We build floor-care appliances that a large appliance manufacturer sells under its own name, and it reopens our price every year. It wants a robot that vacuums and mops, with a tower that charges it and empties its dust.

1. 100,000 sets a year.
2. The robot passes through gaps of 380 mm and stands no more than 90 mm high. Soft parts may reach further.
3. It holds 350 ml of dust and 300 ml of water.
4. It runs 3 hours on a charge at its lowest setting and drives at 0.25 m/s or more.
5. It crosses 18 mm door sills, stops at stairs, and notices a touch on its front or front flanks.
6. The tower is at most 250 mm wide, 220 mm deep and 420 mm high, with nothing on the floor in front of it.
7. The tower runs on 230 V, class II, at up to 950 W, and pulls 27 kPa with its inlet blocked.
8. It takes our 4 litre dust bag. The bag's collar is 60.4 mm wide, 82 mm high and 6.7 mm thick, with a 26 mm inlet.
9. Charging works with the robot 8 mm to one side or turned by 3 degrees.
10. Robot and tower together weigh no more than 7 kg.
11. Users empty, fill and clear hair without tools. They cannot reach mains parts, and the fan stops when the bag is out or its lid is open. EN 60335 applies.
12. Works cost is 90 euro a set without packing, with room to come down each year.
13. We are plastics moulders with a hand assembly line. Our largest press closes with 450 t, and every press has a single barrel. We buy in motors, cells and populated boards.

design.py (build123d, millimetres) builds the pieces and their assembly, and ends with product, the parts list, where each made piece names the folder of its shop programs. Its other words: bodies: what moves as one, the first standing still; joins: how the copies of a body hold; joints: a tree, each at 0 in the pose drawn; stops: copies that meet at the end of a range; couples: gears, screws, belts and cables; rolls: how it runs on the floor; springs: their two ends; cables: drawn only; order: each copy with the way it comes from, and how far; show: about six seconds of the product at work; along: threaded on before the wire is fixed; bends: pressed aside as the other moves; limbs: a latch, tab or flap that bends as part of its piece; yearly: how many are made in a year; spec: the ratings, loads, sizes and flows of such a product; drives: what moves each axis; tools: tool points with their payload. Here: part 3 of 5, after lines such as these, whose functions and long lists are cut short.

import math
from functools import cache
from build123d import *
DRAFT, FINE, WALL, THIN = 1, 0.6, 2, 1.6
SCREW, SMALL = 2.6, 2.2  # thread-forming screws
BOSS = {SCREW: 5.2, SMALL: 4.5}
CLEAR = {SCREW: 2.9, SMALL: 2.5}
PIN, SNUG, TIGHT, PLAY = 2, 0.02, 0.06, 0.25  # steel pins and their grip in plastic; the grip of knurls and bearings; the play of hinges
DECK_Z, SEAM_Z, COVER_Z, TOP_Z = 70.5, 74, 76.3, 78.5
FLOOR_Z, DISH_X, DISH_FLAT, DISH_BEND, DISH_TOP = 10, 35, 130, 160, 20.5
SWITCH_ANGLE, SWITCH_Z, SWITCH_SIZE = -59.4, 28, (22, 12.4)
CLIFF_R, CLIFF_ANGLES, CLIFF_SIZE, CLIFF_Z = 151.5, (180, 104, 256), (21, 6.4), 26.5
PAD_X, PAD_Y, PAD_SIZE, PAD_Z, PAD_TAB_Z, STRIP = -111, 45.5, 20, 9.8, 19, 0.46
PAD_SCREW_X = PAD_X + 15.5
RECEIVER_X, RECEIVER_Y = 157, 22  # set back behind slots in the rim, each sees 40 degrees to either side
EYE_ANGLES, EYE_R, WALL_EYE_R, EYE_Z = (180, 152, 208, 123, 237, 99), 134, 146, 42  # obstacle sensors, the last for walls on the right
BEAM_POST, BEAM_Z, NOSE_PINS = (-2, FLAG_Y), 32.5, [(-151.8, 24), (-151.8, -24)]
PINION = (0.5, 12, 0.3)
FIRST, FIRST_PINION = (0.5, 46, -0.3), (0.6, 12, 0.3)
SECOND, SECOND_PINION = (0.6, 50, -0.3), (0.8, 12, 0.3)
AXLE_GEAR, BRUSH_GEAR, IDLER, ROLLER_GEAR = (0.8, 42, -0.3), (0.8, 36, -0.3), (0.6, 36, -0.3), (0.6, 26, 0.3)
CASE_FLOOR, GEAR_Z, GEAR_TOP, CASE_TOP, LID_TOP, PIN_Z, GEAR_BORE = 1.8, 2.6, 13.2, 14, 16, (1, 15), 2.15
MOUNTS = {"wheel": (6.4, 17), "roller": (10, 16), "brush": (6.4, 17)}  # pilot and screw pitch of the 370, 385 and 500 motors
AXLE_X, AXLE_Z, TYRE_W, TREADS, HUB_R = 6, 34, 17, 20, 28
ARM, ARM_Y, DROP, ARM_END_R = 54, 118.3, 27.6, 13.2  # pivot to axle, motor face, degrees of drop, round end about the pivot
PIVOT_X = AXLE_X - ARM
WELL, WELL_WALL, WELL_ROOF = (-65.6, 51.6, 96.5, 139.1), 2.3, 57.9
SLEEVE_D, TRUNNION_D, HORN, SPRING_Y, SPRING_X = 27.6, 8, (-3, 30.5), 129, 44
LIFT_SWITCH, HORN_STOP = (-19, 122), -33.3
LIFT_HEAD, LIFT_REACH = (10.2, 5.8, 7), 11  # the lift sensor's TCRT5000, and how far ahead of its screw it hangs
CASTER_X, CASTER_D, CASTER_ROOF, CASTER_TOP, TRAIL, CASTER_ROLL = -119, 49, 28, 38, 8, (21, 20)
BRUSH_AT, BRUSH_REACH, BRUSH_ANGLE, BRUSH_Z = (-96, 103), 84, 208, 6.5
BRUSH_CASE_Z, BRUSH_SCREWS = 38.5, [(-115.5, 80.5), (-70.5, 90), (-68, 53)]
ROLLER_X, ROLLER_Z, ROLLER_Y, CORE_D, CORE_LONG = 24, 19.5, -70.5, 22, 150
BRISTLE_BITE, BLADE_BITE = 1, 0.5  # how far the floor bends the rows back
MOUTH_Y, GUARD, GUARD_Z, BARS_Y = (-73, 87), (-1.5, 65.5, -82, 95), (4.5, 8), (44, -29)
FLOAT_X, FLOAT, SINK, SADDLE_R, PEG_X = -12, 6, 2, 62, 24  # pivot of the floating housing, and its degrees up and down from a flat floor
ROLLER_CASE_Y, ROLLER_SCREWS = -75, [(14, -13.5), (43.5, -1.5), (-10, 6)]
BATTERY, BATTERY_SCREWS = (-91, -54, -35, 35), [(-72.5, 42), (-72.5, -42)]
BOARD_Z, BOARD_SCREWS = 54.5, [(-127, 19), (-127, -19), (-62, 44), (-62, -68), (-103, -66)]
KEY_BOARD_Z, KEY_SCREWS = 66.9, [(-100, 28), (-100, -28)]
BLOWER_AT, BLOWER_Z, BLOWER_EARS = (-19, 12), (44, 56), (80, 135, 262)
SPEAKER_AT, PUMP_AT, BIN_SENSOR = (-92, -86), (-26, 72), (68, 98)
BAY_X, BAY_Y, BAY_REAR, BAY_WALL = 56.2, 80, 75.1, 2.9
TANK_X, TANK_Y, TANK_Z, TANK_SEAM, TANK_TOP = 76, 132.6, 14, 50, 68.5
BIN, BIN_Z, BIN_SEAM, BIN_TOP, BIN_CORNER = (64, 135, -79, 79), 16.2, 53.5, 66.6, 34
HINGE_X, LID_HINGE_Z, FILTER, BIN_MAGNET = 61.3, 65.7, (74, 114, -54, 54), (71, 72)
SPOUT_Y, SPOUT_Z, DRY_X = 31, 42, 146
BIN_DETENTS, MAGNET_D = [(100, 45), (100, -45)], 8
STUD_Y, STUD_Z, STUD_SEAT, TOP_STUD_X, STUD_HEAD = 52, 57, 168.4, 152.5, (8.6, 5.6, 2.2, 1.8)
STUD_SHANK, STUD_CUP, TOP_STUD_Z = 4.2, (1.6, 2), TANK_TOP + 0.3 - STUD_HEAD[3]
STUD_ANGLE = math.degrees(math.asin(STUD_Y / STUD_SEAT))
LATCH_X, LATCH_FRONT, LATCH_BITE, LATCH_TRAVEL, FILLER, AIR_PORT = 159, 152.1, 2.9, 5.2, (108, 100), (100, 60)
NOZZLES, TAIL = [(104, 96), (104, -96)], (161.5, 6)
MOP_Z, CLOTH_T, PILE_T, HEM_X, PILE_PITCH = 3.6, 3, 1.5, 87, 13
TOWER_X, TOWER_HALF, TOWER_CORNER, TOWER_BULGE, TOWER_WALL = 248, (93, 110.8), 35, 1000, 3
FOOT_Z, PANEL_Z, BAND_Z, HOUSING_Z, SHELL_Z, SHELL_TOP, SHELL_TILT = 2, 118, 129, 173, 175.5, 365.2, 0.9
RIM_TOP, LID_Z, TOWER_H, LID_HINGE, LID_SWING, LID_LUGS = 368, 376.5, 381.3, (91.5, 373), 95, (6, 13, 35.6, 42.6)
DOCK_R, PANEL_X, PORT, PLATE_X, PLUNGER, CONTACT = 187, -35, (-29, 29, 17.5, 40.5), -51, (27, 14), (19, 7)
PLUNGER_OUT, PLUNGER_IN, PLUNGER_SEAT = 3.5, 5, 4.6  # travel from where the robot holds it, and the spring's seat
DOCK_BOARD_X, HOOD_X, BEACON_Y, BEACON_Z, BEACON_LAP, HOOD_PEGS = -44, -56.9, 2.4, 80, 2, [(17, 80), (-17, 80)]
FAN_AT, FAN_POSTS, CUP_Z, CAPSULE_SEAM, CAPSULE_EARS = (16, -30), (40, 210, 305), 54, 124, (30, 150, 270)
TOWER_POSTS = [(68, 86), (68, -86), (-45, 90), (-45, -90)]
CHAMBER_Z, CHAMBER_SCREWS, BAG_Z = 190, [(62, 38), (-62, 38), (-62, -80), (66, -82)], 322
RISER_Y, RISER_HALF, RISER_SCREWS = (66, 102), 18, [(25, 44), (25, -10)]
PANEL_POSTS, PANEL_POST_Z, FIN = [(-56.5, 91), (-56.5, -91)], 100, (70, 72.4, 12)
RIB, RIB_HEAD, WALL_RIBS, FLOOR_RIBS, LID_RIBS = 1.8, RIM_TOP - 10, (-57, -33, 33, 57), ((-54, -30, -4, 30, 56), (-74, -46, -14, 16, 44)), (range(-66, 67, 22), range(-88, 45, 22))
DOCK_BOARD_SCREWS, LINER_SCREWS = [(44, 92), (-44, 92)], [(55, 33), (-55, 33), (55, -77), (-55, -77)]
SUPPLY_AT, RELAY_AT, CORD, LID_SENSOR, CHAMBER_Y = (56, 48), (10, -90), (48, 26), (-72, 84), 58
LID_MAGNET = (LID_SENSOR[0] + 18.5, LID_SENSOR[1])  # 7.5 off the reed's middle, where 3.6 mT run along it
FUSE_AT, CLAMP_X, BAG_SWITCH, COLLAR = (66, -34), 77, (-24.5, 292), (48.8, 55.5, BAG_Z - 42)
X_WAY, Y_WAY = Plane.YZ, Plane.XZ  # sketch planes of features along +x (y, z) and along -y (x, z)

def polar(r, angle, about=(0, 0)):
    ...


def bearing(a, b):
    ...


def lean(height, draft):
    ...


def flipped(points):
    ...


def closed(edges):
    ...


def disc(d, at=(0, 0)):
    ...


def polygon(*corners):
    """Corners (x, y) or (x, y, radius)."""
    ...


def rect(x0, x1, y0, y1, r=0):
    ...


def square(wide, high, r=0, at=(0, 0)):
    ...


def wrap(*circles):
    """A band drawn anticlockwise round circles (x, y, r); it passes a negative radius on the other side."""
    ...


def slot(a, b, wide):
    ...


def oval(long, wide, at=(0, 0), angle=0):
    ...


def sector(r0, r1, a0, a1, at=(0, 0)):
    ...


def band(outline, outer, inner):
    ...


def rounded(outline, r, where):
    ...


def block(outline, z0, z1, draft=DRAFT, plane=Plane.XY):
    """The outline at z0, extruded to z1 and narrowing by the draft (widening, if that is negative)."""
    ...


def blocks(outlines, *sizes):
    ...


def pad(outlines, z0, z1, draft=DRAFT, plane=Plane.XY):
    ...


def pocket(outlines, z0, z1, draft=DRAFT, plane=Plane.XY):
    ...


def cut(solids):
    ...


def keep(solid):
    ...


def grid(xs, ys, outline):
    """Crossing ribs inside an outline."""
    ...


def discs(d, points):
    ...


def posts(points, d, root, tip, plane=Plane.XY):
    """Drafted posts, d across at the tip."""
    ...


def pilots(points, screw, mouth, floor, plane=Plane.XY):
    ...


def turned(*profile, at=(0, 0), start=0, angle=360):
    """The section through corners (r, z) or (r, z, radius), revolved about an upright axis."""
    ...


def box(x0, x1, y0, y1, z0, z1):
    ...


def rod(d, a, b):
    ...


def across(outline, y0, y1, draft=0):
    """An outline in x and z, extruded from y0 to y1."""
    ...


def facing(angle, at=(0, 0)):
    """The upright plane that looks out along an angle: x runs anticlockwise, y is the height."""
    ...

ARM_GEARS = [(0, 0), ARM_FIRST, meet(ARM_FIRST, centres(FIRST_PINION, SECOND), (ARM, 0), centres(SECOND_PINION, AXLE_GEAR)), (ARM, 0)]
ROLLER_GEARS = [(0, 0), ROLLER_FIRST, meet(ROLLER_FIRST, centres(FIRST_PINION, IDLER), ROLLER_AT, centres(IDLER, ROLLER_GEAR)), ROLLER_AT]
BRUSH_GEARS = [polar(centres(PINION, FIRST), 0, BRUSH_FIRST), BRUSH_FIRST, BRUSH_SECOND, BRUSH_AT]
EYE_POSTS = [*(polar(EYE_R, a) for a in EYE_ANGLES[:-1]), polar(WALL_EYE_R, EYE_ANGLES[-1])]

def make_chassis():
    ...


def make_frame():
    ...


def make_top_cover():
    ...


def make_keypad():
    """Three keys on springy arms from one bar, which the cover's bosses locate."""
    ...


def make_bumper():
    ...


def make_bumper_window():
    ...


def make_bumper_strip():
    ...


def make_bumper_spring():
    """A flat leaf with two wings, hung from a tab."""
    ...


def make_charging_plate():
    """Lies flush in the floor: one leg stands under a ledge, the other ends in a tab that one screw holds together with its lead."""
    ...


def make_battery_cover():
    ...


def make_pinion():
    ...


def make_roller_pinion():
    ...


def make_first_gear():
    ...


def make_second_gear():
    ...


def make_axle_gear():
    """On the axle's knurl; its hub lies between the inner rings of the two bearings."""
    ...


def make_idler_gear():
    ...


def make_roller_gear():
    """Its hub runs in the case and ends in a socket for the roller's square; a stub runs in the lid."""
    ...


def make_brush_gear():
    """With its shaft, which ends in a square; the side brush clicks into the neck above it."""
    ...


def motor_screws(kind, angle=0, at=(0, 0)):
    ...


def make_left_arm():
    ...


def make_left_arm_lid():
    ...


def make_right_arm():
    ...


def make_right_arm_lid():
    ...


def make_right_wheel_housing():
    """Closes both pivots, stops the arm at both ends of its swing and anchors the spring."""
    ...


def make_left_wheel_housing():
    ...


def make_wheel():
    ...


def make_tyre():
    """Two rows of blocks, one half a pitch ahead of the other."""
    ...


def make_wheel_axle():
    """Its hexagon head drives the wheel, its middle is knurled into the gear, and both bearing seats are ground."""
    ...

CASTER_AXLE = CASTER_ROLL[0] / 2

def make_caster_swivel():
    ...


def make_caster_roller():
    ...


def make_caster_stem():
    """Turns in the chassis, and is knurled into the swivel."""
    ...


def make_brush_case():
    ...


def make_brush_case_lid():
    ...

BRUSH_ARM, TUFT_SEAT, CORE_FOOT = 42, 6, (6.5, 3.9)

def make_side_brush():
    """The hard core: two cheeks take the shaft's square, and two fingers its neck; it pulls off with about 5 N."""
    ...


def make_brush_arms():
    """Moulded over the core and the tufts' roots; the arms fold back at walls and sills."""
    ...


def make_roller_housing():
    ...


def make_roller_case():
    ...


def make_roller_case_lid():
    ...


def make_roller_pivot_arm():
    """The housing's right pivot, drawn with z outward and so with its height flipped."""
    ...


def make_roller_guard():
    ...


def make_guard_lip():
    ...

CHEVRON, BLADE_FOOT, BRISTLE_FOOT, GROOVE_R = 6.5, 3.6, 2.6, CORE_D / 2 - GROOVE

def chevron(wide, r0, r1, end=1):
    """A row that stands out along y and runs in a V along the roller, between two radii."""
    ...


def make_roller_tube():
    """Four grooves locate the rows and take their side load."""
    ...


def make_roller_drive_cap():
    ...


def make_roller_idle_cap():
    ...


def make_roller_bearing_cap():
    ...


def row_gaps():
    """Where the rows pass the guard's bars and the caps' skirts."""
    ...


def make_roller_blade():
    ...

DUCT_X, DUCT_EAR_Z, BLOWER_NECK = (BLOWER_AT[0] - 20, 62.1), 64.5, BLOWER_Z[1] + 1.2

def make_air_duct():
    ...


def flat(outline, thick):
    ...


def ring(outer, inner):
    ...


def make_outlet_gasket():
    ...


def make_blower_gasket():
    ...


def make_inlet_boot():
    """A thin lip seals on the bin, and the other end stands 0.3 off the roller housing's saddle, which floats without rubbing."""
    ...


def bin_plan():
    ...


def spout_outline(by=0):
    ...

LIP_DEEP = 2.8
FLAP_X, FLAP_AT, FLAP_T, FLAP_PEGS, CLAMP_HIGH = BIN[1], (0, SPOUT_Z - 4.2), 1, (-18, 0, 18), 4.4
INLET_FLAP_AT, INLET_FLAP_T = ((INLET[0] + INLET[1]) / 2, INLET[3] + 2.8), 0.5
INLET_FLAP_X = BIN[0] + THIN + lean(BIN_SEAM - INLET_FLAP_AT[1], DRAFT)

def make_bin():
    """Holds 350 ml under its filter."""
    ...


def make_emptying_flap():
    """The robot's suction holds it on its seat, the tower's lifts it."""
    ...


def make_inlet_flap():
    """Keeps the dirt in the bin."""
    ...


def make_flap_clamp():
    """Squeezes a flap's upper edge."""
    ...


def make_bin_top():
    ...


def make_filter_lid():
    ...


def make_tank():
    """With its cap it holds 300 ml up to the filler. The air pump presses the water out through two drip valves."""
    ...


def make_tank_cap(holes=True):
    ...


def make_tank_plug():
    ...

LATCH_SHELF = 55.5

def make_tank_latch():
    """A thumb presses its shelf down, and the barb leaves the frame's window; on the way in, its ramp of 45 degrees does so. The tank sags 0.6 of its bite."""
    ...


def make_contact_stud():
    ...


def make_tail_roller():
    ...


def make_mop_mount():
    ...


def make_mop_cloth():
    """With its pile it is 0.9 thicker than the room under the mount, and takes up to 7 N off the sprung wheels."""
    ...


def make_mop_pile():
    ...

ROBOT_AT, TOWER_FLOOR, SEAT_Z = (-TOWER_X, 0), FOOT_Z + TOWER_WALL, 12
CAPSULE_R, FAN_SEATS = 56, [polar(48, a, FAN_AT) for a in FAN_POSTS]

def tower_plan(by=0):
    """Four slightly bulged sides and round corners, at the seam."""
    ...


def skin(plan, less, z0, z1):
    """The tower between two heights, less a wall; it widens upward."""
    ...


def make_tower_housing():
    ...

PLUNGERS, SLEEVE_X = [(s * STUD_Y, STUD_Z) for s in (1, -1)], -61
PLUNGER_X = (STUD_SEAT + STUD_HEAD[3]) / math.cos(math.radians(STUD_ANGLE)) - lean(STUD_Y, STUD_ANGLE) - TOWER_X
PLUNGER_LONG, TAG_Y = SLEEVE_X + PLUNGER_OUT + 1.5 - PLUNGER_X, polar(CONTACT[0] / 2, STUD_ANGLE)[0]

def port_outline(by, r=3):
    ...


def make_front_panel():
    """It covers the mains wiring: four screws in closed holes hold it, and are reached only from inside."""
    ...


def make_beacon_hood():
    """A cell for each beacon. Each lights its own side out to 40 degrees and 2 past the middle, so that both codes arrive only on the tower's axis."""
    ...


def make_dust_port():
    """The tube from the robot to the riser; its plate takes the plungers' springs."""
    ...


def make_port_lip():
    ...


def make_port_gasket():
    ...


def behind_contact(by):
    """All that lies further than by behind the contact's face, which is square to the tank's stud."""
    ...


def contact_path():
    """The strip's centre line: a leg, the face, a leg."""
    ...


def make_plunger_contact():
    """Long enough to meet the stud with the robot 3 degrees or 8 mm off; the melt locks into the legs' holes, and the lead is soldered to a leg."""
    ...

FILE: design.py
def make_plunger():
    """Moulded round its contact, which stands 1 proud of the slanted tip; z runs from the contact into the tower."""
    (long, wide), half, flange = PLUNGER, CONTACT[1] / 2, PLUNGER_LONG - 1.5
    start, first, second, end = contact_path()
    with BuildPart() as part:
        add(block(oval(long, wide), flange, -8, FINE) & behind_contact(1))
        fillet(part.faces().filter_by(GeomType.PLANE).sort_by(Axis.Z)[0].edges(), 1.2)
        pad(oval(long + 3, wide + 3), flange, PLUNGER_LONG, 0)
        add(across(polygon(start, (*first, 0.8), (*second, 0.8), end), -half, half))
        cut(block(oval(long - 3.2, wide - 3.2), PLUNGER_LONG, -8, FINE) & behind_contact(1 + 2.2))
        add(block(ring(8.4, 5.6), PLUNGER_SEAT, 0, -FINE) & behind_contact(2))
        cut(make_plunger_contact())
    return part.part


def shell_top():
    """All that lies above the shell, whose edge rises toward the rear."""
    return across(polygon((-120, SHELL_TOP - lean(120, SHELL_TILT)), (120, SHELL_TOP + lean(120, SHELL_TILT)), (120, 400), (-120, 400)), -150, 150)


LIGHT, LIGHT_Z = (-100, -83, -14, 14), 179.6


def make_shell():
    floor = SHELL_Z + TOWER_WALL
    with BuildPart() as part:
        add(skin(tower_plan, 0, SHELL_Z, RIM_TOP))
        cut([skin(tower_plan, TOWER_WALL, floor, RIM_TOP), shell_top()])
        # Screw bosses, and openings for the fan, the riser and the status light
        add([*posts(TOWER_POSTS, 5.6, floor, floor + 7), *posts(CHAMBER_SCREWS, 5.6, floor, CHAMBER_Z - TOWER_WALL)])
        cut([*pilots(TOWER_POSTS, SCREW, SHELL_Z, floor + 7), *pilots(CHAMBER_SCREWS, SCREW, CHAMBER_Z - TOWER_WALL, floor), block(rect(*LIGHT), SHELL_Z, LIGHT_Z, 0)])
        pocket([disc(100, FAN_AT), rect(-RISER_HALF - 12, RISER_HALF + 0.6, RISER_Y[0] - 9, RISER_Y[1] + 0.6, 1)], floor, SHELL_Z, -DRAFT)
    return part.part


LED_AT = (LIGHT[1] - 3.2, 0)


def make_light_guide():
    with BuildPart() as part:
        pad(tower_plan() & rect(*LIGHT), SHELL_Z, LIGHT_Z)
        pocket(disc(3.1, LED_AT), SHELL_Z, LIGHT_Z, 0)
    return part.part


def chamber_plan(by=0):
    return rounded(tower_plan(by - 3) & rect(-200, 88 + by, -200, CHAMBER_Y + TOWER_WALL + by), 7 + by, lambda v: v.Y > CHAMBER_Y - 1)


def chamber_room():
    return block(chamber_plan(-TOWER_WALL), RIM_TOP, CHAMBER_Z, FINE)


def lid_lugs(outline, y0, y1):
    return [across(outline, s * y0, s * y1) for s in (1, -1)]


def lid_pins(d, y0, y1):
    return [rod(d, (LID_HINGE[0], s * y0, LID_HINGE[1]), (LID_HINGE[0], s * y1, LID_HINGE[1])) for s in (1, -1)]


def bag_inlet():
    return rod(26, (0, CHAMBER_Y - 3, BAG_Z), (0, RISER_Y[0] + 3, BAG_Z))


def bag_switch_hole():
    x, z = BAG_SWITCH
    return rod(6.1, (x, CHAMBER_Y - 3, z), (x, 200, z))


def make_bag_chamber():
    """Its walls bear the full 27 kPa of a blocked duct with about 25 MPa; ribs keep the inlet and the well on their gaskets."""
    deck, (hx, hz), (y0, y1, y2, y3) = RIM_TOP - WALL, LID_HINGE, LID_LUGS
    with BuildPart() as part:
        # Rim and deck, on the shell's edge
        add(block(tower_plan(1.5), SHELL_TOP - 2, RIM_TOP, 6) & shell_top())
        pocket(tower_plan(-1.2), SHELL_TOP - 3, deck)
        pad(chamber_plan(), RIM_TOP, CHAMBER_Z - TOWER_WALL, FINE)
        cut([chamber_room(), bag_inlet(), bag_switch_hole()])
        # Rails and stops for the bag's collar, and ribs that keep the bag off the floor
        rail = polygon((31, CHAMBER_Y), (31, 48), (28, 48), (28, 46.8), (32.2, 46.8), (32.2, CHAMBER_Y))
        ribs = blocks([rail, rail.mirror(Plane.YZ)], RIM_TOP - 14, CHAMBER_Z, -FINE) + blocks([square(1.2, 6, 0, (x, CHAMBER_Y - 3)) for x in (-16, 16)], COLLAR[2], CHAMBER_Z, -FINE)
        add([rib & block(chamber_plan(-2), RIM_TOP, CHAMBER_Z, FINE) for rib in ribs])
        pad([rect(-46, -44.6, 16, CHAMBER_Y - 1), rect(15.3, 16.7, -102, -76), rect(-86, -30, -30.7, -29.3)], CHAMBER_Z + 8, CHAMBER_Z, -DRAFT)
        # Ribs behind the inlet's wall and under the floor, and a collar that holds the riser's fin against the gasket
        _, back, half = FIN
        pad([rect(x - RIB / 2, x + RIB / 2, CHAMBER_Z - 2, RIB_HEAD + 1) for x in WALL_RIBS], -CHAMBER_Y - 20, -CHAMBER_Y - 0.5, -FINE, Y_WAY)
        pad([rect(x - 1.2, x + 1.2, CHAMBER_Y + 1, CHAMBER_Y + 20.2) for x in WALL_RIBS], RIB_HEAD, deck, -FINE)
        pad([grid(*FLOOR_RIBS, chamber_plan(-6)) - disc(86, FAN_AT), disc(7, FAN_AT)], CHAMBER_Z - 10, CHAMBER_Z - TOWER_WALL, -FINE)
        add(block(rect(-half - 2.3, half + 2.3, CHAMBER_Y + 1, back + 2.1), BAG_Z + 23, deck, -FINE) - block(rect(-half - 0.3, half + 0.3, CHAMBER_Y, back + 0.15), BAG_Z + 23, deck, FINE))
        # Well of the fan's filter, whose slots keep fingers from the fan
        pad(disc(89, FAN_AT), CHAMBER_Z - TOWER_WALL, CHAMBER_Z - 8)
        cut([block(disc(85, FAN_AT), CHAMBER_Z, CHAMBER_Z - 6), *blocks([sector(r, r + 7, a + 60 / r, a + 60 - 60 / r, FAN_AT) for r in (8, 17, 26) for a in range(0, 360, 60)], CHAMBER_Z - 6, CHAMBER_Z - 8, 0),
             *blocks(discs(CLEAR[SCREW], CHAMBER_SCREWS), CHAMBER_Z, CHAMBER_Z - TOWER_WALL, 0)])
        # Two forks for the hinge, each with a stop for the lid's heel, and the boss of the lid's sensor
        lug = wrap((hx, hz, 2.9), (hx - 3.1, deck, 0), (hx + 3, deck, 0))
        add([fork & shell_top() for fork in (*lid_lugs(lug, y0, y1), *lid_lugs(lug, y2, y3), *lid_lugs(rect(hx - 3.1, hx, deck, hz - 3.1), y1, y2))] + posts([LID_SENSOR], BOSS[SMALL], deck, deck - 6))
        cut([*lid_pins(3 - SNUG, y0 - 1, y3 + 1), *pilots([LID_SENSOR], SMALL, deck - 6, deck + 0.5)])
    return part.part


def make_fan_filter():
    return flat(disc(84), 4)


def make_fan_grille():
    """Rings and spokes over the filter."""
    with BuildPart() as part:
        pad(ring(85.1, 81.5), 4, 0)
        pad((disc(83) - [sector(r, r + 7.4, a + 50 / r, a + 45 - 50 / r) for r in (13, 22, 31) for a in range(0, 360, 45)]).face(), 4, 2.2, 0)
        pad(oval(20, 2.4), 4, 9, 2)
    return part.part


def liner_plan(by=0):
    return rounded(tower_plan(by) & rect(-200, 87.5 + by, -200, 200), 3, lambda v: v.X > 80 and abs(v.X - 87.5 - by) < 0.01)


LINER_Z, LINER_TOP = RIM_TOP + 1, LID_Z + 0.8


def make_lid_liner():
    """Closes the chamber, whose vacuum draws it onto its gasket; a heel on each hinge lug stops the open lid."""
    (hx, hz), floor, (y0, y1) = LID_HINGE, LINER_Z + TOWER_WALL, (LID_LUGS[1] + 0.3, LID_LUGS[2] - 0.3)
    heel = polygon(LID_HINGE, polar(4.4, LID_SWING - 90, LID_HINGE), polar(4.4, 35, LID_HINGE), (hx, hz + 2.9))
    with BuildPart() as part:
        pad(liner_plan(0.2), LINER_Z + 2.5, LINER_Z, 25)
        pad(liner_plan(0.2), LINER_Z + 2.5, LINER_TOP, 12)
        pocket(liner_plan(-2.9), LINER_TOP, floor)
        # Ribs on both sides, with which a working 10 kPa sag it by 0.7
        ribs = grid(*LID_RIBS, chamber_plan(-6))
        pad([ribs, disc(3.6)], LINER_Z - 6, LINER_Z, -DRAFT)
        add(block(ribs, TOWER_H, floor, -FINE) & dome(TOWER_H - 2.4))
        # Wells for its screws, the magnet's seat and the hinge lugs
        add([*blocks(discs(8.4, LINER_SCREWS), floor, LINER_Z + 4, 0), block(disc(MAGNET_D + 3, LID_MAGNET), floor, LINER_Z + THIN + 2.8, 0), *lid_lugs(wrap((hx, hz, 2.9), (85.5, hz + 2.9, 0), (85.5, hz - 2.9, 0)) + heel, y0, y1)])
        cut([*blocks(discs(5, LINER_SCREWS), LINER_Z, LINER_Z + 2.4, 0), *blocks(discs(CLEAR[SMALL], LINER_SCREWS), LINER_Z, LINER_TOP, 0), block(disc(MAGNET_D + 0.1, LID_MAGNET), LINER_Z + THIN, LINER_TOP, 0), *lid_pins(3 + PLAY, y0 - 1, y1 + 1)])
    return part.part


def dome(top):
    """All that lies under a flat cap."""
    reach, rise = 140, 3
    corners = [(reach, top - rise), (reach, RIM_TOP), (0, RIM_TOP), (0, top)]
    section = [Edge.make_three_point_arc((0, top), (reach / 2, top - rise / 4), corners[0]), *(Edge.make_line(a, b) for a, b in zip(corners, corners[1:]))]
    return Solid.revolve(Plane.XZ * closed(section), 360, Axis.Z)


def make_lid():
    with BuildPart() as part:
        pad(tower_plan(2.7), LID_Z, TOWER_H + 1, 8)
        keep(dome(TOWER_H))
        cut([block(tower_plan(0.4), LID_Z, LINER_TOP, 0), block(tower_plan(-4), LID_Z, TOWER_H, 5) & dome(TOWER_H - 1.9)])
        add([post & dome(TOWER_H - 1) for post in posts(LINER_SCREWS, BOSS[SMALL], TOWER_H, LINER_Z + 4)])
        cut(pilots(LINER_SCREWS, SMALL, LINER_Z + 4, LINER_Z + 9.4))
    return part.part


def lid_gasket_plan():
    return band(chamber_plan(-0.4), 0, 3.2)


def make_lid_gasket():
    return flat(lid_gasket_plan(), 1.5)


SPOUT_LONG = 1.8


def riser_half(side):
    """One side of the L-shaped duct from the dust port to the bag."""
    (y0, y1), top = RISER_Y, BAG_Z + 20
    outline = lambda by: polygon((-35 + by, 11 + by, 6 - by), (y1 - by, 11 + by, 36 - by), (y1 - by, top - by, 24 - by), (y0 + by, top - by, 4 - by), (y0 + by, 47 - by, 8 + by), (-35 + by, 47 - by, 6 - by))
    spout = rod(35, (0, RISER_Y[0] - SPOUT_LONG, BAG_Z), (0, RISER_Y[0] + 1, BAG_Z)) & box(*sorted((0, side * RISER_HALF)), 0, y1, 0, top)
    front, back, half = FIN
    fin = polygon((front, top - 1), (back, top - 1), (back, top + 7), (front + 0.8, top + 11), (front, top + 11))
    add([block(outline(0), 0, side * RISER_HALF, FINE, X_WAY), spout, block(fin, 0, side * half, FINE, X_WAY)])
    # A tongue on the back half and a step in the front half locate the weld
    if side > 0:
        add(block((outline(1) - outline(WALL) - square(8, 28, 0, (y0, BAG_Z))).face(), 0, -1, 0, X_WAY))
    else:
        cut(block(outline(1), 0, -1, 0, X_WAY))
    cut([block(outline(WALL), 0, side * (RISER_HALF - WALL), FINE, X_WAY), bag_inlet()])


def make_riser_front():
    with BuildPart() as part:
        riser_half(-1)
        pocket(port_outline(0), -RISER_HALF, WALL - RISER_HALF, 0, X_WAY)
    return part.part


def make_riser_back():
    with BuildPart() as part:
        riser_half(1)
        pad([rect(y - 6, y + 6, SEAT_Z + 0.06, SEAT_Z + 1.75) for x, y in RISER_SCREWS], RISER_SCREWS[0][0] + 4, RISER_HALF - 1, -FINE, X_WAY)
        pocket([slot(at, (at[0] + 6, at[1]), CLEAR[SCREW]) for at in RISER_SCREWS], SEAT_Z - 1, SEAT_Z + 3, 0)
    return part.part


def make_bag_gasket():
    return flat(ring(35, 26), 5)


def capsule_ears():
    return [polar(CAPSULE_R + 4, a) for a in CAPSULE_EARS]


def make_motor_cup():
    """The capsule's lower half, about the motor's axis."""
    seats = [(x - FAN_AT[0], y - FAN_AT[1]) for x, y in FAN_SEATS]
    with BuildPart() as part:
        pad(disc(2 * CAPSULE_R), CAPSULE_SEAM, CUP_Z, FINE)
        add([*blocks([slot(at, polar(50, a), 5.6) for at, a in zip(capsule_ears(), CAPSULE_EARS)], CAPSULE_SEAM, CAPSULE_SEAM - 3, 0), *posts(capsule_ears(), 5.6, CAPSULE_SEAM, CAPSULE_SEAM - 8)])
        pocket(disc(2 * (CAPSULE_R - WALL)), CAPSULE_SEAM, CUP_Z + WALL, FINE)
        add([block(ring(42, 38), CUP_Z + 14, CUP_Z + WALL, -FINE), *posts(seats, 5.6, CUP_Z + WALL, CUP_Z + 9)])
        pocket([sector(24, 43, a + 8, a + 52) for a in range(0, 360, 60)], CUP_Z, CUP_Z + WALL, 0)
        cut([*pilots(seats, SCREW, CUP_Z, CUP_Z + 9), *pilots(capsule_ears(), SCREW, CAPSULE_SEAM, CAPSULE_SEAM - 8)])
    return part.part


MOTOR_Z, CAP_TOP = (CUP_Z + 8, 160), CHAMBER_Z - 11.5


def make_motor_cap():
    shoulder = MOTOR_Z[1] + 4
    with BuildPart() as part:
        add([block(disc(2 * CAPSULE_R), CAPSULE_SEAM, shoulder + WALL, FINE), block(disc(74), shoulder, CAP_TOP, FINE), *blocks([slot(at, polar(50, a), 7) for at, a in zip(capsule_ears(), CAPSULE_EARS)], CAPSULE_SEAM, CAPSULE_SEAM + WALL, 0)])
        cut([block(disc(2 * (CAPSULE_R - WALL)), CAPSULE_SEAM, shoulder, FINE), block(disc(70), shoulder, CAP_TOP, FINE), *blocks(discs(CLEAR[SCREW], capsule_ears()), CAPSULE_SEAM, CAPSULE_SEAM + WALL, 0)])
    return part.part


def make_motor_collar():
    """Rubber round the fan's housing."""
    top = MOTOR_Z[1]
    with BuildPart() as part:
        add(turned((35, top), (49.9, top), (49.9, top - 14), (53.8, top - 14), (53.7, top + 4), (35, top + 4)))
    return part.part


def make_motor_foot():
    """Rubber round the motor's lower bearing."""
    low = CUP_Z + WALL
    with BuildPart() as part:
        add(turned((7, low), (19, low), (19.1, low + 14), (12.9, low + 14), (12.9, MOTOR_Z[0]), (7, MOTOR_Z[0])))
    return part.part


def make_fan_gasket():
    return flat(ring(82, 68), 5)


# ---------------------------------------------------------------- bare circuit boards

MAIN_BOARD, KEY_BOARD, DOCK_BOARD = (-133, -57, -73, 49), (-116, -92, -33, 33), (-49, 49, 74, 110)
# Sockets: middle and turn
SOCKETS = {"left wheel": (-61.5, -56, 90), "roller": (-61.5, -44.5, 90), "left lift": (-61.5, -35.5, 90), "battery": (-71, -23.5, 90), "blower": (-61.5, -11, 90), "pump": (-61.5, 6, 90),
           "right lift": (-61.5, 15, 90), "right wheel": (-61.5, 30, 90), "top": (-69, 4, 90), "left eye 1": (-113, -68.5, 0), "left eye 2": (-95, -68.5, 0), "left cliff": (-86, -68.5, 0),
           "left bumper": (-77, -68.5, 0), "speaker": (-69, -68.5, 0), "right eye 1": (-126, 44.5, 0), "right eye 2": (-116, 44.5, 0), "wall eye": (-106, 44.5, 0), "right cliff": (-96, 44.5, 0),
           "brush": (-86, 44.5, 0), "right bumper": (-76, 44.5, 0), "front eye": (-128.5, -7, 90), "front cliff": (-128.5, 7, 90), "front plates": (-128.5, 31, 90)}
KEY_SOCKET, DOCK_SOCKETS = (-111.5, 24), {"supply": (-40, 100.5, 180), "contacts": (-40, 83.5, 0), "relay": (-26, 80.6, 0), "lid": (-26, 103.4, 180), "lamp": (24, 103.4, 180)}
# No two sockets of the dock board are alike: JST series and poles; a lead takes the outer two poles
DOCK_KEYS = {"supply": ("XH", 2), "contacts": ("XH", 3), "relay": ("PH", 4), "lid": ("PH", 3), "lamp": ("PH", 2)}
SIDE_ENTRY, CRIMP_AHEAD = {"PH": (2, 2.4), "XH": (2.5, 3.5)}, 6.3  # pitch and the contacts' height over the board; a wire ends in its crimp, ahead of the pins


def make_main_board():
    return flat(rect(*MAIN_BOARD) - discs(CLEAR[SCREW], BOARD_SCREWS), THIN)


def make_key_board():
    return flat(rect(*KEY_BOARD) - discs(CLEAR[SMALL], KEY_SCREWS), THIN)


def make_dock_board():
    return flat(rect(*DOCK_BOARD) - discs(CLEAR[SMALL], DOCK_BOARD_SCREWS + HOOD_PEGS), THIN)


# ---------------------------------------------------------------- springs and bought parts

def sleeve(outer, inner, long):
    return flat(ring(outer, inner), long)


def of(*solids, less=()):
    with BuildPart() as part:
        add(list(solids))
        if less:
            cut(list(less))
    return part.part


def peg(d, z0, z1, at=(0, 0)):
    return block(disc(d, at), z0, z1, 0)


ARM_HOOK = (PIVOT_X + HORN[0], AXLE_Z + HORN[1])
WHEEL_SPRING, LATCH_SPRING, PLUNGER_SPRING = SPRING_X - ARM_HOOK[0] - 4, LATCH_SHELF - SPOUT_Z - 3.2, PLATE_X - PLUNGER_X - PLUNGER_SEAT


def make_wheel_spring():
    return sleeve(6, 4.6, WHEEL_SPRING)


def make_latch_spring():
    return sleeve(5.4, 4.4, LATCH_SPRING)


def make_plunger_spring():
    return sleeve(8, 6.8, PLUNGER_SPRING)


@cache
def screw(d, long):
    """Pan head with a cross recess; M2.5 has a flat end, the others a point."""
    head, high, tip, point = {SCREW: (4.9, 2.16, 0.5, 2.08), SMALL: (4.2, 1.83, 0.4, 1.76), 2.5: (5, 2.1, 1.9, 0.3)}[d]
    return of(turned((0, -long), (tip / 2, -long), (d / 2, point - long), (d / 2, 0), (head / 2, 0), (head / 2, high * 0.55), (head * 0.32, high), (0, high)),
              less=[block(square(d, 0.5) + square(0.5, d), high, high - 0.9, 0)])


@cache
def dowel(d, long):
    c = d / 10
    return of(turned((0, 0), (d / 2 - c, 0), (d / 2, c), (d / 2, long - c), (d / 2 - c, long), (0, long)))


@cache
def knurled(d, long, grip):
    """A hinge pin, knurled from z = 0 for the length of its grip; the ridges are drawn at their mean size."""
    c, r = d / 10, (d + TIGHT) / 2
    return of(turned((0, 0), (d / 2 - c, 0), (r, c), (r, grip), (d / 2, grip), (d / 2, long - c), (d / 2 - c, long), (0, long)))


def make_magnet():
    r = MAGNET_D / 2
    return of(turned((0, 0), (r - 0.15, 0), (r, 0.2), (r, 2.8), (r - 0.15, 3), (0, 3)))


def make_foot():
    return of(turned((0, -2), (5.05, -2), (6, 0), (0, 0)))


def make_led():
    return of(turned((0, 0), (1.9, 0), (1.9, 1), (1.5, 1), (1.5, 5.16, 1.45), (0, 5.16)), box(-1.5, 1.5, -0.25, 0.25, -4, 0))


MOTORS = {"wheel": (24.4, 30.8, 2, 38), "roller": (27.7, 38, 2.3, 39), "brush": (32, 19.5, 2, 19.5)}  # can, length, shaft, tail


def motor_can(kind):
    """Face on z = 0, with two M2.5 holes and two tags; the wheel's carries its Hall board."""
    (d, long, shaft, tail), pilot = MOTORS[kind], MOUNTS[kind][0] / 2
    tags = [box(-1, 1, s * 8 - 0.2, s * 8 + 0.2, -long - 3.5, -long) for s in (1, -1)]
    hall = [peg(d - 1, -long - 3.2, -long - 2), peg(6, -long - 2, -long)] * (kind == "wheel")
    return of(turned((0, -long), (d / 2, -long, 1), (d / 2, 0, 1), (pilot, 0), (pilot, 1.6), (0, 1.6)), *tags, *hall, less=[peg(shaft + 0.1, -60, 2), *(peg(2.5, 0, -4, at) for at in motor_screws(kind))])


def motor_shaft(kind):
    """Ordered with a straight knurl for the pinion, which isn't drawn."""
    d, long, shaft, tail = MOTORS[kind]
    return of(peg(shaft, -tail, 7), *[peg(13, -tail, 3 - tail)] * (kind == "wheel"))


def impeller(d, z0, z1, hub):
    """A disc with nine swept vanes."""
    return [peg(d, z0, z0 + 1), peg(hub, z0 + 1, z1 - 2), *(block(slot(polar(d / 4, a), polar(d / 2 - 1, a + 42), 0.8), z0 + 1, z1, 0) for a in range(0, 360, 40))]


def make_blower():
    """A radial blower with its brushless motor below and three ears; it blows toward the left grille."""
    low, high = BLOWER_Z
    scroll = lambda by: disc(64 - 2 * by) + rect(by - 32, -12 - by, -35 - by, 0)
    ears = [polar(38, a) for a in BLOWER_EARS]
    return of(block(scroll(0), low, high, 0), peg(38, high, BLOWER_NECK), peg(34, low - 11, low), *blocks([slot(at, polar(30, a), 7) for at, a in zip(ears, BLOWER_EARS)], low, low + WALL, 0),
              less=[block(scroll(1.2), low + 1.2, high - 1.2, 0), peg(27, low + 2, BLOWER_NECK), peg(3.1, low - 10, low + 2), *(peg(CLEAR[SCREW], low, low + WALL, at) for at in ears)])


def make_blower_rotor():
    return of(*impeller(54, BLOWER_Z[0] + 1.7, BLOWER_Z[1] - 1.8, 10), peg(3, BLOWER_Z[0] - 9.8, BLOWER_Z[0] + 1.7))


def make_vacuum_motor():
    """A through-flow motor: the air leaves the fan's housing downward, past the windings."""
    low, top = MOTOR_Z
    return of(turned((0, low), (13, low), (13, low + 12), (34, low + 16), (34, top - 34), (50, top - 34), (50, top, 3), (0, top)),
              less=[peg(97, top - 26, top - 1.5), peg(36, top - 2, top), peg(8.2, low + 2, top - 25), *blocks([sector(37, 47, a + 8, a + 52) for a in range(0, 360, 60)], top - 35, top - 25, 0)])


def make_vacuum_rotor():
    return of(*impeller(88, MOTOR_Z[1] - 16, MOTOR_Z[1] - 3, 14), peg(8, MOTOR_Z[0] + 2.2, MOTOR_Z[1] - 16))


def make_battery():
    x0, x1, y0, y1 = BATTERY
    return of(across(rect(x0, x1, FLOOR_Z + WALL, FLOOR_Z + WALL + 37, 9), y0 + 1, y1 - 1))


def make_filter():
    x0, x1, y0, y1 = FILTER
    return flat(rect(x0, x1, y0, y1, 1.5) - [rect(x0 + 3, x1 - 3, y - 1, y + 1) for y in range(y0 + 6, y1 - 5, 3)], 7)


def make_cliff_sensor():
    """Emitter and receiver look down through two windows."""
    (long, wide), face = CLIFF_SIZE, CLIFF_Z - 5.7
    return of(block(oval(long - 0.15, wide - 0.15), CLIFF_Z, face, FINE), block(oval(long + 2, wide + 2), CLIFF_Z, CLIFF_Z + 2, 0), less=[peg(4, face, face + 1.2, (s * 4.5, 0)) for s in (1, -1)])


def eared(*solids, holes=((0, 0),), thick=THIN, d=SMALL):
    """A unit on a plate with screw holes."""
    plate = slot(holes[0], holes[1], 7) if len(holes) > 1 else slot(holes[0], (6, 0), 6)
    return of(block(plate, 0, thick, 0), *solids, less=[peg(CLEAR[d], 0, thick, at) for at in holes])


def make_obstacle_sensor():
    return eared(block(rect(4, 12, -10, 10, 1.5), 0, 11, 0), *(rod(4.6, (12, y, 7), (14, y, 7)) for y in (-6, 0, 6)))


def make_beam_sensor():
    return eared(box(6, 11, -5, 5, 0, THIN), *(box(6.5, 10.5, *sorted((s * 3, s * 5)), -5.5, 0) for s in (1, -1)))


def make_small_sensor():
    return eared(box(6, 14, -3, 3, 0, THIN), box(9, 13, -1.5, 1.5, -2.5, 0))


def make_lift_sensor():
    """Its head hangs through the wheel housing's roof and looks at the arm from 2.2."""
    long, wide, high = LIFT_HEAD
    return eared(block(square(long, wide, 0, (LIFT_REACH, 0)), THIN, -high, 0))


def make_dock_receiver():
    return of(box(RECEIVER_X, RECEIVER_X + 4.1, -4.9, 4.9, DECK_Z + WALL - 0.8, SEAM_Z))


def make_speaker():
    return eared(turned((0, -5), (9, -5), (9, -2), (16, 0), (16, 3), (14, 3), (5, 1.8), (0, 2.6)), holes=[(20, 0), (-20, 0)])


def make_air_pump():
    return eared(peg(15, 0, 20), block(square(15, 15, 3), 20, 32, 0), rod(3, (6, -4, 28), (12, -4, 28)), holes=[(11, 2), (-11, 2)])


def make_air_nipple():
    """Along z from the bay's wall; its flange seals on the tank's air valve."""
    return of(turned((0.8, -9), (1.6, -9), (1.6, -BAY_WALL), (3.25, -BAY_WALL), (3.25, 0), (4.5, 0), (4.5, 2), (0.8, 2)))


def make_duckbill():
    return of(turned((0.3, -5), (1.4, -5), (2.15, -2), (2.15, 0), (3, 0), (3, 1), (1.1, 1), (1.1, -2)))


SWITCH_FACE, SWITCH_TRAVEL = 171.1, 4


def make_power_switch():
    return of(block(square(*SWITCH_SIZE, 4.5), -0.55, 0, 0), block(square(19, SWITCH_SIZE[1] - 2.1, 3.5), -8.6, -0.55, 0), block(square(6, SWITCH_SIZE[1] - 1.2), -3.25, -5, 15), less=[block(square(15.2, 8.2, 3), 0, -1.6, 0)])


def make_switch_slider():
    return of(block(square(15.2 - SWITCH_TRAVEL, 8, 3), -1.55, 0.1, 0), *blocks([oval(5.6, 1, (x, 0), 90) for x in (-2.4, 0, 2.4)], 0.1, 0.7, 0))


def make_deck_contact():
    return of(turned((0, TANK_TOP + 0.3), (1.6, TANK_TOP + 0.3, 1.2), (1.6, DECK_Z), (2.52, DECK_Z), (2.52, SEAM_Z), (3.2, SEAM_Z), (3.2, SEAM_Z + 0.6), (0, SEAM_Z + 0.6)))


def make_tuft():
    """Nylon bristles, which fan out onto the floor."""
    with BuildPart() as part:
        with BuildSketch(X_WAY.offset(BRUSH_ARM)), Locations((0, BRUSH_Z)):
            Circle(1.2)
        with BuildSketch(X_WAY.offset(BRUSH_REACH)), Locations((0, 1.4)):
            Ellipse(5.5, 1.4)
        loft()
        add(rod(2.4, (BRUSH_ARM - TUFT_SEAT, 0, BRUSH_Z), (BRUSH_ARM, 0, BRUSH_Z)))
    return part.part


def make_bristle_strip():
    return of(chevron(BRISTLE_FOOT, GROOVE_R, ROLLER_Z + BRISTLE_BITE), less=row_gaps())


def make_hook_tape():
    return of(block(square(20, 50, 2), 0, -0.6, 0))


def lip_tape(x0, top):
    """Foam tape, 1.4 thick and squeezed to 1."""
    return of(block(band(bin_plan(), THIN - 0.4, THIN + 1) & rect(x0, 200, -90, 90), top - 0.1, top - LIP_DEEP, 0))


def make_bin_seal():
    return lip_tape(BIN[0], BIN_SEAM)


def make_filter_seal():
    return lip_tape(BIN[0] + 5, BIN_TOP)


def make_spout_seal():
    """Foam tape, 1.2 thick and squeezed to 0.8: it seals the spout in the tank's tunnel."""
    taper = lambda by: block(spout_outline(by), BIN[1] - 1, BIN[1] + 29, FINE, X_WAY)
    return of(taper(1.2) & box(BIN[1] + 21, BIN[1] + 27, -50, 50, 0, 60), less=[taper(0)])


def make_nozzle_ring():
    return sleeve(9.5, 6.4, 3)


def make_bag_seal():
    return sleeve(38, 26, 3)


def make_bag_switch():
    wall = CHAMBER_Y + TOWER_WALL - lean(RIM_TOP - BAG_SWITCH[1], FINE) - COLLAR[1]
    return of(turned((0, 0), (0.6, 0), (2.2, 1.8), (3, 1.8), (3, wall), (4.5, wall), (4.5, 16), (0, 16)))


def make_dust_bag():
    outer = lambda by: block(rect(by - 78, 78 - by, by - 98, 45 - by, 30 - by), CHAMBER_Z + 8 + by, RIM_TOP - 6 - by, 0)
    return of(outer(0), across(rect(-30.2, 30.2, COLLAR[2], BAG_Z + 40, 4), *COLLAR[:2]), rod(40, (0, 44, BAG_Z), (0, 49, BAG_Z)), less=[outer(0.8), rod(26, (0, 43, BAG_Z), (0, 58, BAG_Z))])


def make_power_supply():
    return eared(block(square(27.2, 52.4, 1), 0, 24, 0), holes=[(0, 30), (0, -30)], thick=1.8, d=SCREW)


def make_lead_socket():
    """A latching plug and socket, mated, on an adhesive foot; its leads leave along y."""
    return of(block(square(8, 11, 0.5, (0, 4.5)), 0, 6, 0), block(square(6.4, 10, 0.5, (0, -5)), 0.8, 5.2, 0))


def make_relay():
    return eared(block(square(28, 20, 1), 0, 22, 0), holes=[(18, 0), (-18, 0)], thick=1.8, d=SCREW)


def make_fuse_holder():
    return eared(block(square(11, 34, 1), 0, 14, 0), holes=[(0, 22), (0, -22)], thick=1.8, d=SCREW)


def make_cord_clamp():
    """A saddle whose ribs bite the cord's sheath; they aren't drawn."""
    return of(eared(rod(9.6, (-3.5, 0, 0), (3.5, 0, 0)) & box(-4, 4, -5, 5, 0, 5), holes=[(0, 8), (0, -8)], thick=1.8, d=SCREW), less=[rod(6.2, (-4, 0, 0), (4, 0, 0))])


PLUG_R = 18.25


def make_plug():
    """CEE 7/17: a round face and two pins of 4.8 at 19, lying on the floor."""
    return of(block(disc(2 * PLUG_R, (0, PLUG_R)), 18, 13, 0, X_WAY), block(square(33, 15, 6, (0, PLUG_R)), 13, -20, 6, X_WAY), *(rod(4.8, (18, y, PLUG_R), (37, y, PLUG_R)) for y in (-9.5, 9.5)))


def make_cord_grip():
    """Its barb catches behind the wall."""
    return of(turned((3.3, -7), (4.8, -7), (5.7, -3.6), (5.05, -3.6), (5.05, 0), (7, 0), (7, 2), (4.6, 12), (3.3, 12)))


# ---------------------------------------------------------------- places

def frame_at(origin, z_dir, x_dir=(1, 0, 0)):
    return Plane(origin, x_dir=x_dir, z_dir=z_dir).location


def down(points, z, frame=Location()):
    return [frame * Pos(*at, z) for at in points]


def up(points, z, frame=Location()):
    return [frame * Pos(*at, z) * Rot(X=180) for at in points]


def train(frame, gears, meshes, last=0):
    """Places of a train's gears, each turned so that its teeth fall into the gaps of the next."""
    turns = [last]
    for (small, large), a, b in reversed(list(zip(meshes, gears, gears[1:]))):
        way = bearing(b, a)
        turns.insert(0, way + 180 + (180 - (turns[0] - way) * large[1]) / small[1])
    return [frame * Pos(*at) * Rot(Z=turn % 360) for at, turn in zip(gears, turns)]


SIDES = (-1, 1)  # left, right

ARM_MESHES = [(PINION, FIRST), (FIRST_PINION, SECOND), (SECOND_PINION, AXLE_GEAR)]
BRUSH_MESHES = [(PINION, FIRST), (FIRST_PINION, SECOND), (SECOND_PINION, BRUSH_GEAR)]
ROLLER_MESHES = [(PINION, FIRST), (FIRST_PINION, IDLER), (IDLER, ROLLER_GEAR)]
ARMS = [frame_at((PIVOT_X, s * ARM_Y, AXLE_Z), (0, s, 0)) for s in SIDES]
ROLLER_CASE, BRUSH_CASE = frame_at((FLOAT_X, ROLLER_CASE_Y, AXLE_Z), (0, -1, 0)), frame_at((0, 0, BRUSH_CASE_Z), (0, 0, -1))
CASES = [(ARMS[0], ARM_GEARS), (ARMS[1], flipped(ARM_GEARS)), (BRUSH_CASE, flipped(BRUSH_GEARS)), (ROLLER_CASE, ROLLER_GEARS)]
TRAINS = [train(*case, meshes, last) for case, meshes, last in zip(CASES, (ARM_MESHES, ARM_MESHES, BRUSH_MESHES, ROLLER_MESHES), (0, 0, -BRUSH_ANGLE, 0))]
MOTOR_PLACES = [frame * Pos(*gears[0]) * Rot(Z=bearing(*gears[:2])) for frame, gears in CASES]
AXLES = [places[3] for places in TRAINS[:2]]
ROLLER = frame_at((ROLLER_X, ROLLER_Y, ROLLER_Z), (0, 1, 0))
BRUSH, CASTER, TOWER = Pos(*BRUSH_AT) * Rot(Z=BRUSH_ANGLE), Pos(CASTER_X), Pos(TOWER_X)
CAPSULE, TOWER_REAR = TOWER * Pos(*FAN_AT), TOWER * X_WAY.location
SWITCH = facing(SWITCH_ANGLE).location * Pos(0, SWITCH_Z, SWITCH_FACE)
PLUNGER_PLACES = [place * Rot(Z=turn) for place, turn in zip(down(PLUNGERS, PLUNGER_X, TOWER_REAR), (0, 180))]
DOCK_BOARD_PLACE = TOWER * frame_at((DOCK_BOARD_X + THIN, 0, 0), (-1, 0, 0), (0, -1, 0))
LEAD_SOCKETS = [TOWER * frame_at((-66, 0, SHELL_Z), (0, 0, -1), (0, -1, 0)), TOWER * Pos(-45, CHAMBER_Y + TOWER_WALL, RIM_TOP) * Rot(X=-90 - FINE) * Pos(Y=33) * Rot(Z=180)]
FLAP_PLACE = X_WAY.location * Pos(*FLAP_AT, FLAP_X)
INLET_FLAP_PLACE = X_WAY.location * Pos(*INLET_FLAP_AT, INLET_FLAP_X) * Rot(X=-DRAFT)
STUDS = [*(facing(s * STUD_ANGLE).location * Pos(0, STUD_Z, STUD_SEAT) for s in SIDES), *down([(TOP_STUD_X, s * STUD_Y) for s in SIDES], TOP_STUD_Z)]
PAD_SCREWS, BEAM_POSTS = [(PAD_SCREW_X, s * PAD_Y) for s in SIDES], [*flipped([BEAM_POST]), BEAM_POST]
LIFT_POSTS = [(LIFT_SWITCH[0] + LIFT_REACH, s * LIFT_SWITCH[1]) for s in SIDES]
BAG_SENSOR = TOWER * frame_at((BAG_SWITCH[0], COLLAR[1], BAG_SWITCH[1]), (0, 1, 0))
LIFT_Z, CORD_X, PLUG = WELL_ROOF + WALL + 5, 90.55, Pos(392, 140) * Rot(Z=90)


if __name__ == "__main__":
    assembly = Compound(children=[
        Location() * make_chassis(),  # Chassis-1
        Location() * make_frame(),  # Frame-1
        Location() * make_top_cover(),  # Top cover-1
        Location() * make_keypad(),  # Keypad-1
        Location() * make_bumper(),  # Bumper-1
        Location() * make_bumper_window(),  # Bumper window-1
        Location() * make_bumper_strip(),  # Bumper strip-1
        Location() * make_bumper_spring(),  # Bumper spring-1
        *[Pos(PAD_X, s * PAD_Y) * make_charging_plate() for s in SIDES],  # Charging plate
        Location() * make_battery_cover(),  # Battery cover-1
        ARMS[0] * make_left_arm(),  # Left arm-1
        ARMS[1] * make_right_arm(),  # Right arm-1
        ARMS[0] * make_left_arm_lid(),  # Left arm lid-1
        ARMS[1] * make_right_arm_lid(),  # Right arm lid-1
        Location() * make_left_wheel_housing(),  # Left wheel housing-1
        Location() * make_right_wheel_housing(),  # Right wheel housing-1
        *[places[0] * make_pinion() for places in TRAINS[:3]],  # Pinion
        TRAINS[3][0] * make_roller_pinion(),  # Roller pinion-1
        *[places[1] * make_first_gear() for places in TRAINS],  # First gear
        *[places[2] * make_second_gear() for places in TRAINS[:3]],  # Second gear
        *[place * make_axle_gear() for place in AXLES],  # Axle gear
        TRAINS[2][3] * make_brush_gear(),  # Brush gear-1
        TRAINS[3][2] * make_idler_gear(),  # Idler gear-1
        TRAINS[3][3] * make_roller_gear(),  # Roller gear-1
        *[place * make_wheel() for place in AXLES],  # Wheel
        *[place * make_tyre() for place in AXLES],  # Tyre
        *[place * make_wheel_axle() for place in AXLES],  # Wheel axle
        *[frame_at((ARM_HOOK[0] + 2, s * SPRING_Y, ARM_HOOK[1]), (1, 0, 0), (0, 1, 0)) * make_wheel_spring() for s in SIDES],  # Wheel spring
        CASTER * make_caster_swivel(),  # Caster swivel-1
        frame_at((CASTER_X + TRAIL, 0, CASTER_AXLE), (0, 1, 0)) * make_caster_roller(),  # Caster roller-1
        CASTER * make_caster_stem(),  # Caster stem-1
        BRUSH_CASE * make_brush_case(),  # Brush case-1
        BRUSH_CASE * make_brush_case_lid(),  # Brush case lid-1
        BRUSH * make_side_brush(),  # Side brush-1
        BRUSH * make_brush_arms(),  # Brush arms-1
        Location() * make_roller_housing(),  # Roller housing-1
        ROLLER_CASE * make_roller_case(),  # Roller case-1
        ROLLER_CASE * make_roller_case_lid(),  # Roller case lid-1
        frame_at((FLOAT_X, MOUTH_Y[1] + WALL, AXLE_Z), (0, 1, 0)) * make_roller_pivot_arm(),  # Roller pivot arm-1
        Location() * make_roller_guard(),  # Roller guard-1
        frame_at((0, MOUTH_Y[1], 0), (0, -1, 0)) * make_guard_lip(),  # Guard lip-1
        ROLLER * Rot(Z=45) * make_roller_tube(),  # Roller tube-1
        ROLLER * make_roller_drive_cap(),  # Roller drive cap-1
        ROLLER * Pos(Z=CORE_LONG) * Rot(X=180) * make_roller_idle_cap(),  # Roller idle cap-1
        ROLLER * Pos(Z=CORE_LONG + 2.5) * make_roller_bearing_cap(),  # Roller bearing cap-1
        *[ROLLER * Rot(Z=a) * make_roller_blade() for a in (45, 225)],  # Roller blade
        Location() * make_air_duct(),  # Air duct-1
        X_WAY.location * Pos(Z=DUCT_X[1]) * make_outlet_gasket(),  # Outlet gasket-1
        Pos(*BLOWER_AT, BLOWER_NECK) * make_blower_gasket(),  # Blower gasket-1
        Location() * make_inlet_boot(),  # Inlet boot-1
        Location() * make_bin(),  # Bin-1
        X_WAY.location * Pos(Z=FLAP_X) * make_emptying_flap(),  # Emptying flap-1
        INLET_FLAP_PLACE * make_inlet_flap(),  # Inlet flap-1
        *[place * make_flap_clamp() for place in (FLAP_PLACE * Pos(Z=FLAP_T * 0.9), X_WAY.location * Pos(*INLET_FLAP_AT, INLET_FLAP_X + INLET_FLAP_T * 0.85))],  # Flap clamp
        Location() * make_bin_top(),  # Bin top-1
        Location() * make_filter_lid(),  # Filter lid-1
        Location() * make_tank(),  # Tank-1
        Location() * make_tank_cap(),  # Tank cap-1
        Pos(*FILLER, TANK_TOP) * make_tank_plug(),  # Tank plug-1
        Location() * make_tank_latch(),  # Tank latch-1
        Pos(LATCH_X, 0, SPOUT_Z + 3.2) * make_latch_spring(),  # Latch spring-1
        *[place * make_contact_stud() for place in STUDS],  # Contact stud
        frame_at((TAIL[0], 0, TAIL[1]), (0, 1, 0)) * make_tail_roller(),  # Tail roller-1
        Location() * make_mop_mount(),  # Mop mount-1
        Pos(Z=PILE_T) * make_mop_cloth(),  # Mop cloth-1
        Location() * make_mop_pile(),  # Mop pile-1
        Pos(Z=BOARD_Z) * make_main_board(),  # Main board-1
        Pos(Z=KEY_BOARD_Z) * make_key_board(),  # Key board-1
        TOWER * make_tower_housing(),  # Tower housing-1
        TOWER * make_front_panel(),  # Front panel-1
        TOWER * make_dust_port(),  # Dust port-1
        TOWER * make_port_lip(),  # Port lip-1
        TOWER_REAR * Pos(Z=-RISER_HALF - 4) * make_port_gasket(),  # Port gasket-1
        *[place * make_plunger() for place in PLUNGER_PLACES],  # Plunger
        *[place * make_plunger_contact() for place in PLUNGER_PLACES],  # Plunger contact
        *[place * Pos(Z=PLUNGER_SEAT) * make_plunger_spring() for place in PLUNGER_PLACES],  # Plunger spring
        TOWER * make_shell(),  # Shell-1
        TOWER * make_light_guide(),  # Light guide-1
        TOWER * make_bag_chamber(),  # Bag chamber-1
        CAPSULE * Pos(Z=CHAMBER_Z - 6) * make_fan_filter(),  # Fan filter-1
        CAPSULE * Pos(Z=CHAMBER_Z - 2) * make_fan_grille(),  # Fan grille-1
        TOWER * make_lid(),  # Lid-1
        TOWER * make_lid_liner(),  # Lid liner-1
        TOWER * Pos(Z=LINER_Z - 1.5) * make_lid_gasket(),  # Lid gasket-1
        TOWER * make_riser_front(),  # Riser front-1
        TOWER * make_riser_back(),  # Riser back-1
        TOWER * frame_at((0, RISER_Y[0] - SPOUT_LONG, BAG_Z), (0, -1, 0)) * make_bag_gasket(),  # Bag gasket-1
        CAPSULE * make_motor_cup(),  # Motor cup-1
        CAPSULE * make_motor_cap(),  # Motor cap-1
        CAPSULE * make_motor_collar(),  # Motor collar-1
        CAPSULE * make_motor_foot(),  # Motor foot-1
        CAPSULE * Pos(Z=CAP_TOP) * make_fan_gasket(),  # Fan gasket-1
        DOCK_BOARD_PLACE * make_dock_board(),  # Dock board-1
        TOWER * make_beacon_hood(),  # Beacon hood-1
        *[place * motor_can("wheel") for place in MOTOR_PLACES[:2]],  # Wheel motor
        *[place * motor_shaft("wheel") for place in MOTOR_PLACES[:2]],  # Wheel motor rotor
        MOTOR_PLACES[2] * motor_can("brush"),  # Brush motor-1
        MOTOR_PLACES[2] * motor_shaft("brush"),  # Brush motor rotor-1
        MOTOR_PLACES[3] * motor_can("roller"),  # Roller motor-1
        MOTOR_PLACES[3] * motor_shaft("roller"),  # Roller motor rotor-1
        Pos(*BLOWER_AT) * make_blower(),  # Blower-1
        Pos(*BLOWER_AT) * make_blower_rotor(),  # Blower rotor-1
        CAPSULE * make_vacuum_motor(),  # Vacuum motor-1
        CAPSULE * make_vacuum_rotor(),  # Vacuum rotor-1
        *[place * Pos(Z=-5) * sleeve(6.9, 5, 5) for place in AXLES],  # Wheel bearing inner
        *[place * Pos(Z=-5) * sleeve(11, 7, 5) for place in AXLES],  # Wheel bearing outer
        *[place * Pos(Z=10.4) * sleeve(5.6, 4, 4) for place in AXLES],  # Lid bearing inner
        *[place * Pos(Z=10.4) * sleeve(9, 5.7, 4) for place in AXLES],  # Lid bearing outer
        TRAINS[2][3] * Pos(Z=CASE_TOP) * sleeve(9, 6.02, 5),  # Brush bush-1
        TRAINS[3][3] * Pos(Z=GEAR_TOP - 9.8) * sleeve(12, 10.02, 5),  # Roller bush-1
        *[place * Pos(Z=PIN_Z[0]) * dowel(PIN, PIN_Z[1] - PIN_Z[0]) for places in TRAINS for place in places[1:3]],  # Gear pin
        frame_at((CASTER_X + TRAIL, 15, CASTER_AXLE), (0, -1, 0)) * knurled(2.5, 30, 4),  # Caster axle-1
        ROLLER * Pos(Z=CORE_LONG - 6) * knurled(3, 14, 6),  # Roller pin-1
        frame_at((TAIL[0], 8, TAIL[1]), (0, -1, 0)) * knurled(PIN, 16, 2.6),  # Tail axle-1
        *[frame_at((HINGE_X, s * 58, BIN_SEAM), (0, s, 0)) * knurled(PIN, 8, 4) for s in SIDES],  # Bin pin
        *[frame_at((HINGE_X, s * 46, LID_HINGE_Z), (0, s, 0)) * knurled(PIN, 16, 4) for s in SIDES],  # Filter lid pin
        *[TOWER * frame_at((LID_HINGE[0], s * LID_LUGS[3], LID_HINGE[1]), (0, -s, 0)) * knurled(3, 36, 6) for s in SIDES],  # Lid pin
        Location() * make_bin_seal(),  # Bin seal-1
        Location() * make_filter_seal(),  # Filter seal-1
        Location() * make_spout_seal(),  # Spout seal-1
        *[place * make_nozzle_ring() for place in down(NOZZLES, MOP_Z + WALL)],  # Nozzle ring
        *[BRUSH * Rot(Z=a) * make_tuft() for a in (0, 120, 240)],  # Tuft
        *[ROLLER * Rot(Z=a) * make_bristle_strip() for a in (135, 315)],  # Bristle strip
        Location() * make_battery(),  # Battery-1
        Pos(Z=BIN_SEAM + THIN) * make_filter(),  # Filter-1
        *[Pos(*polar(CLIFF_R, a)) * Rot(Z=a + 90) * make_cliff_sensor() for a in CLIFF_ANGLES],  # Cliff sensor
        *[Pos(*at, EYE_Z) * Rot(Z=a) * make_obstacle_sensor() for at, a in zip(EYE_POSTS, EYE_ANGLES)],  # Obstacle sensor
        *[place * Rot(Z=180) * make_beam_sensor() for place in down(BEAM_POSTS, BEAM_Z)],  # Bumper sensor
        *[place * Rot(Z=180) * make_lift_sensor() for place in down(LIFT_POSTS, LIFT_Z)],  # Lift sensor
        *[place * make_small_sensor() for place in (Pos(*BIN_SENSOR, 66.5 - THIN) * Rot(Z=-90), TOWER * Pos(*LID_SENSOR, RIM_TOP - WALL - 6 - THIN))],  # Reed switch
        *[place * make_magnet() for place in (Pos(*BIN_MAGNET, BIN_SEAM + THIN), TOWER * Pos(*LID_MAGNET, LINER_Z + THIN))],  # Magnet
        *[Pos(0, s * RECEIVER_Y) * make_dock_receiver() for s in SIDES],  # Docking receiver
        *[Pos(TOP_STUD_X, s * STUD_Y) * make_deck_contact() for s in SIDES],  # Deck contact
        Pos(*SPEAKER_AT, 26) * Rot(Z=160) * make_speaker(),  # Speaker-1
        Pos(*PUMP_AT, 22) * make_air_pump(),  # Air pump-1
        X_WAY.location * Pos(*AIR_PORT, BAY_REAR) * make_air_nipple(),  # Air nipple-1
        *[place * make_duckbill() for place in down(NOZZLES, TANK_Z + WALL)],  # Drip valve
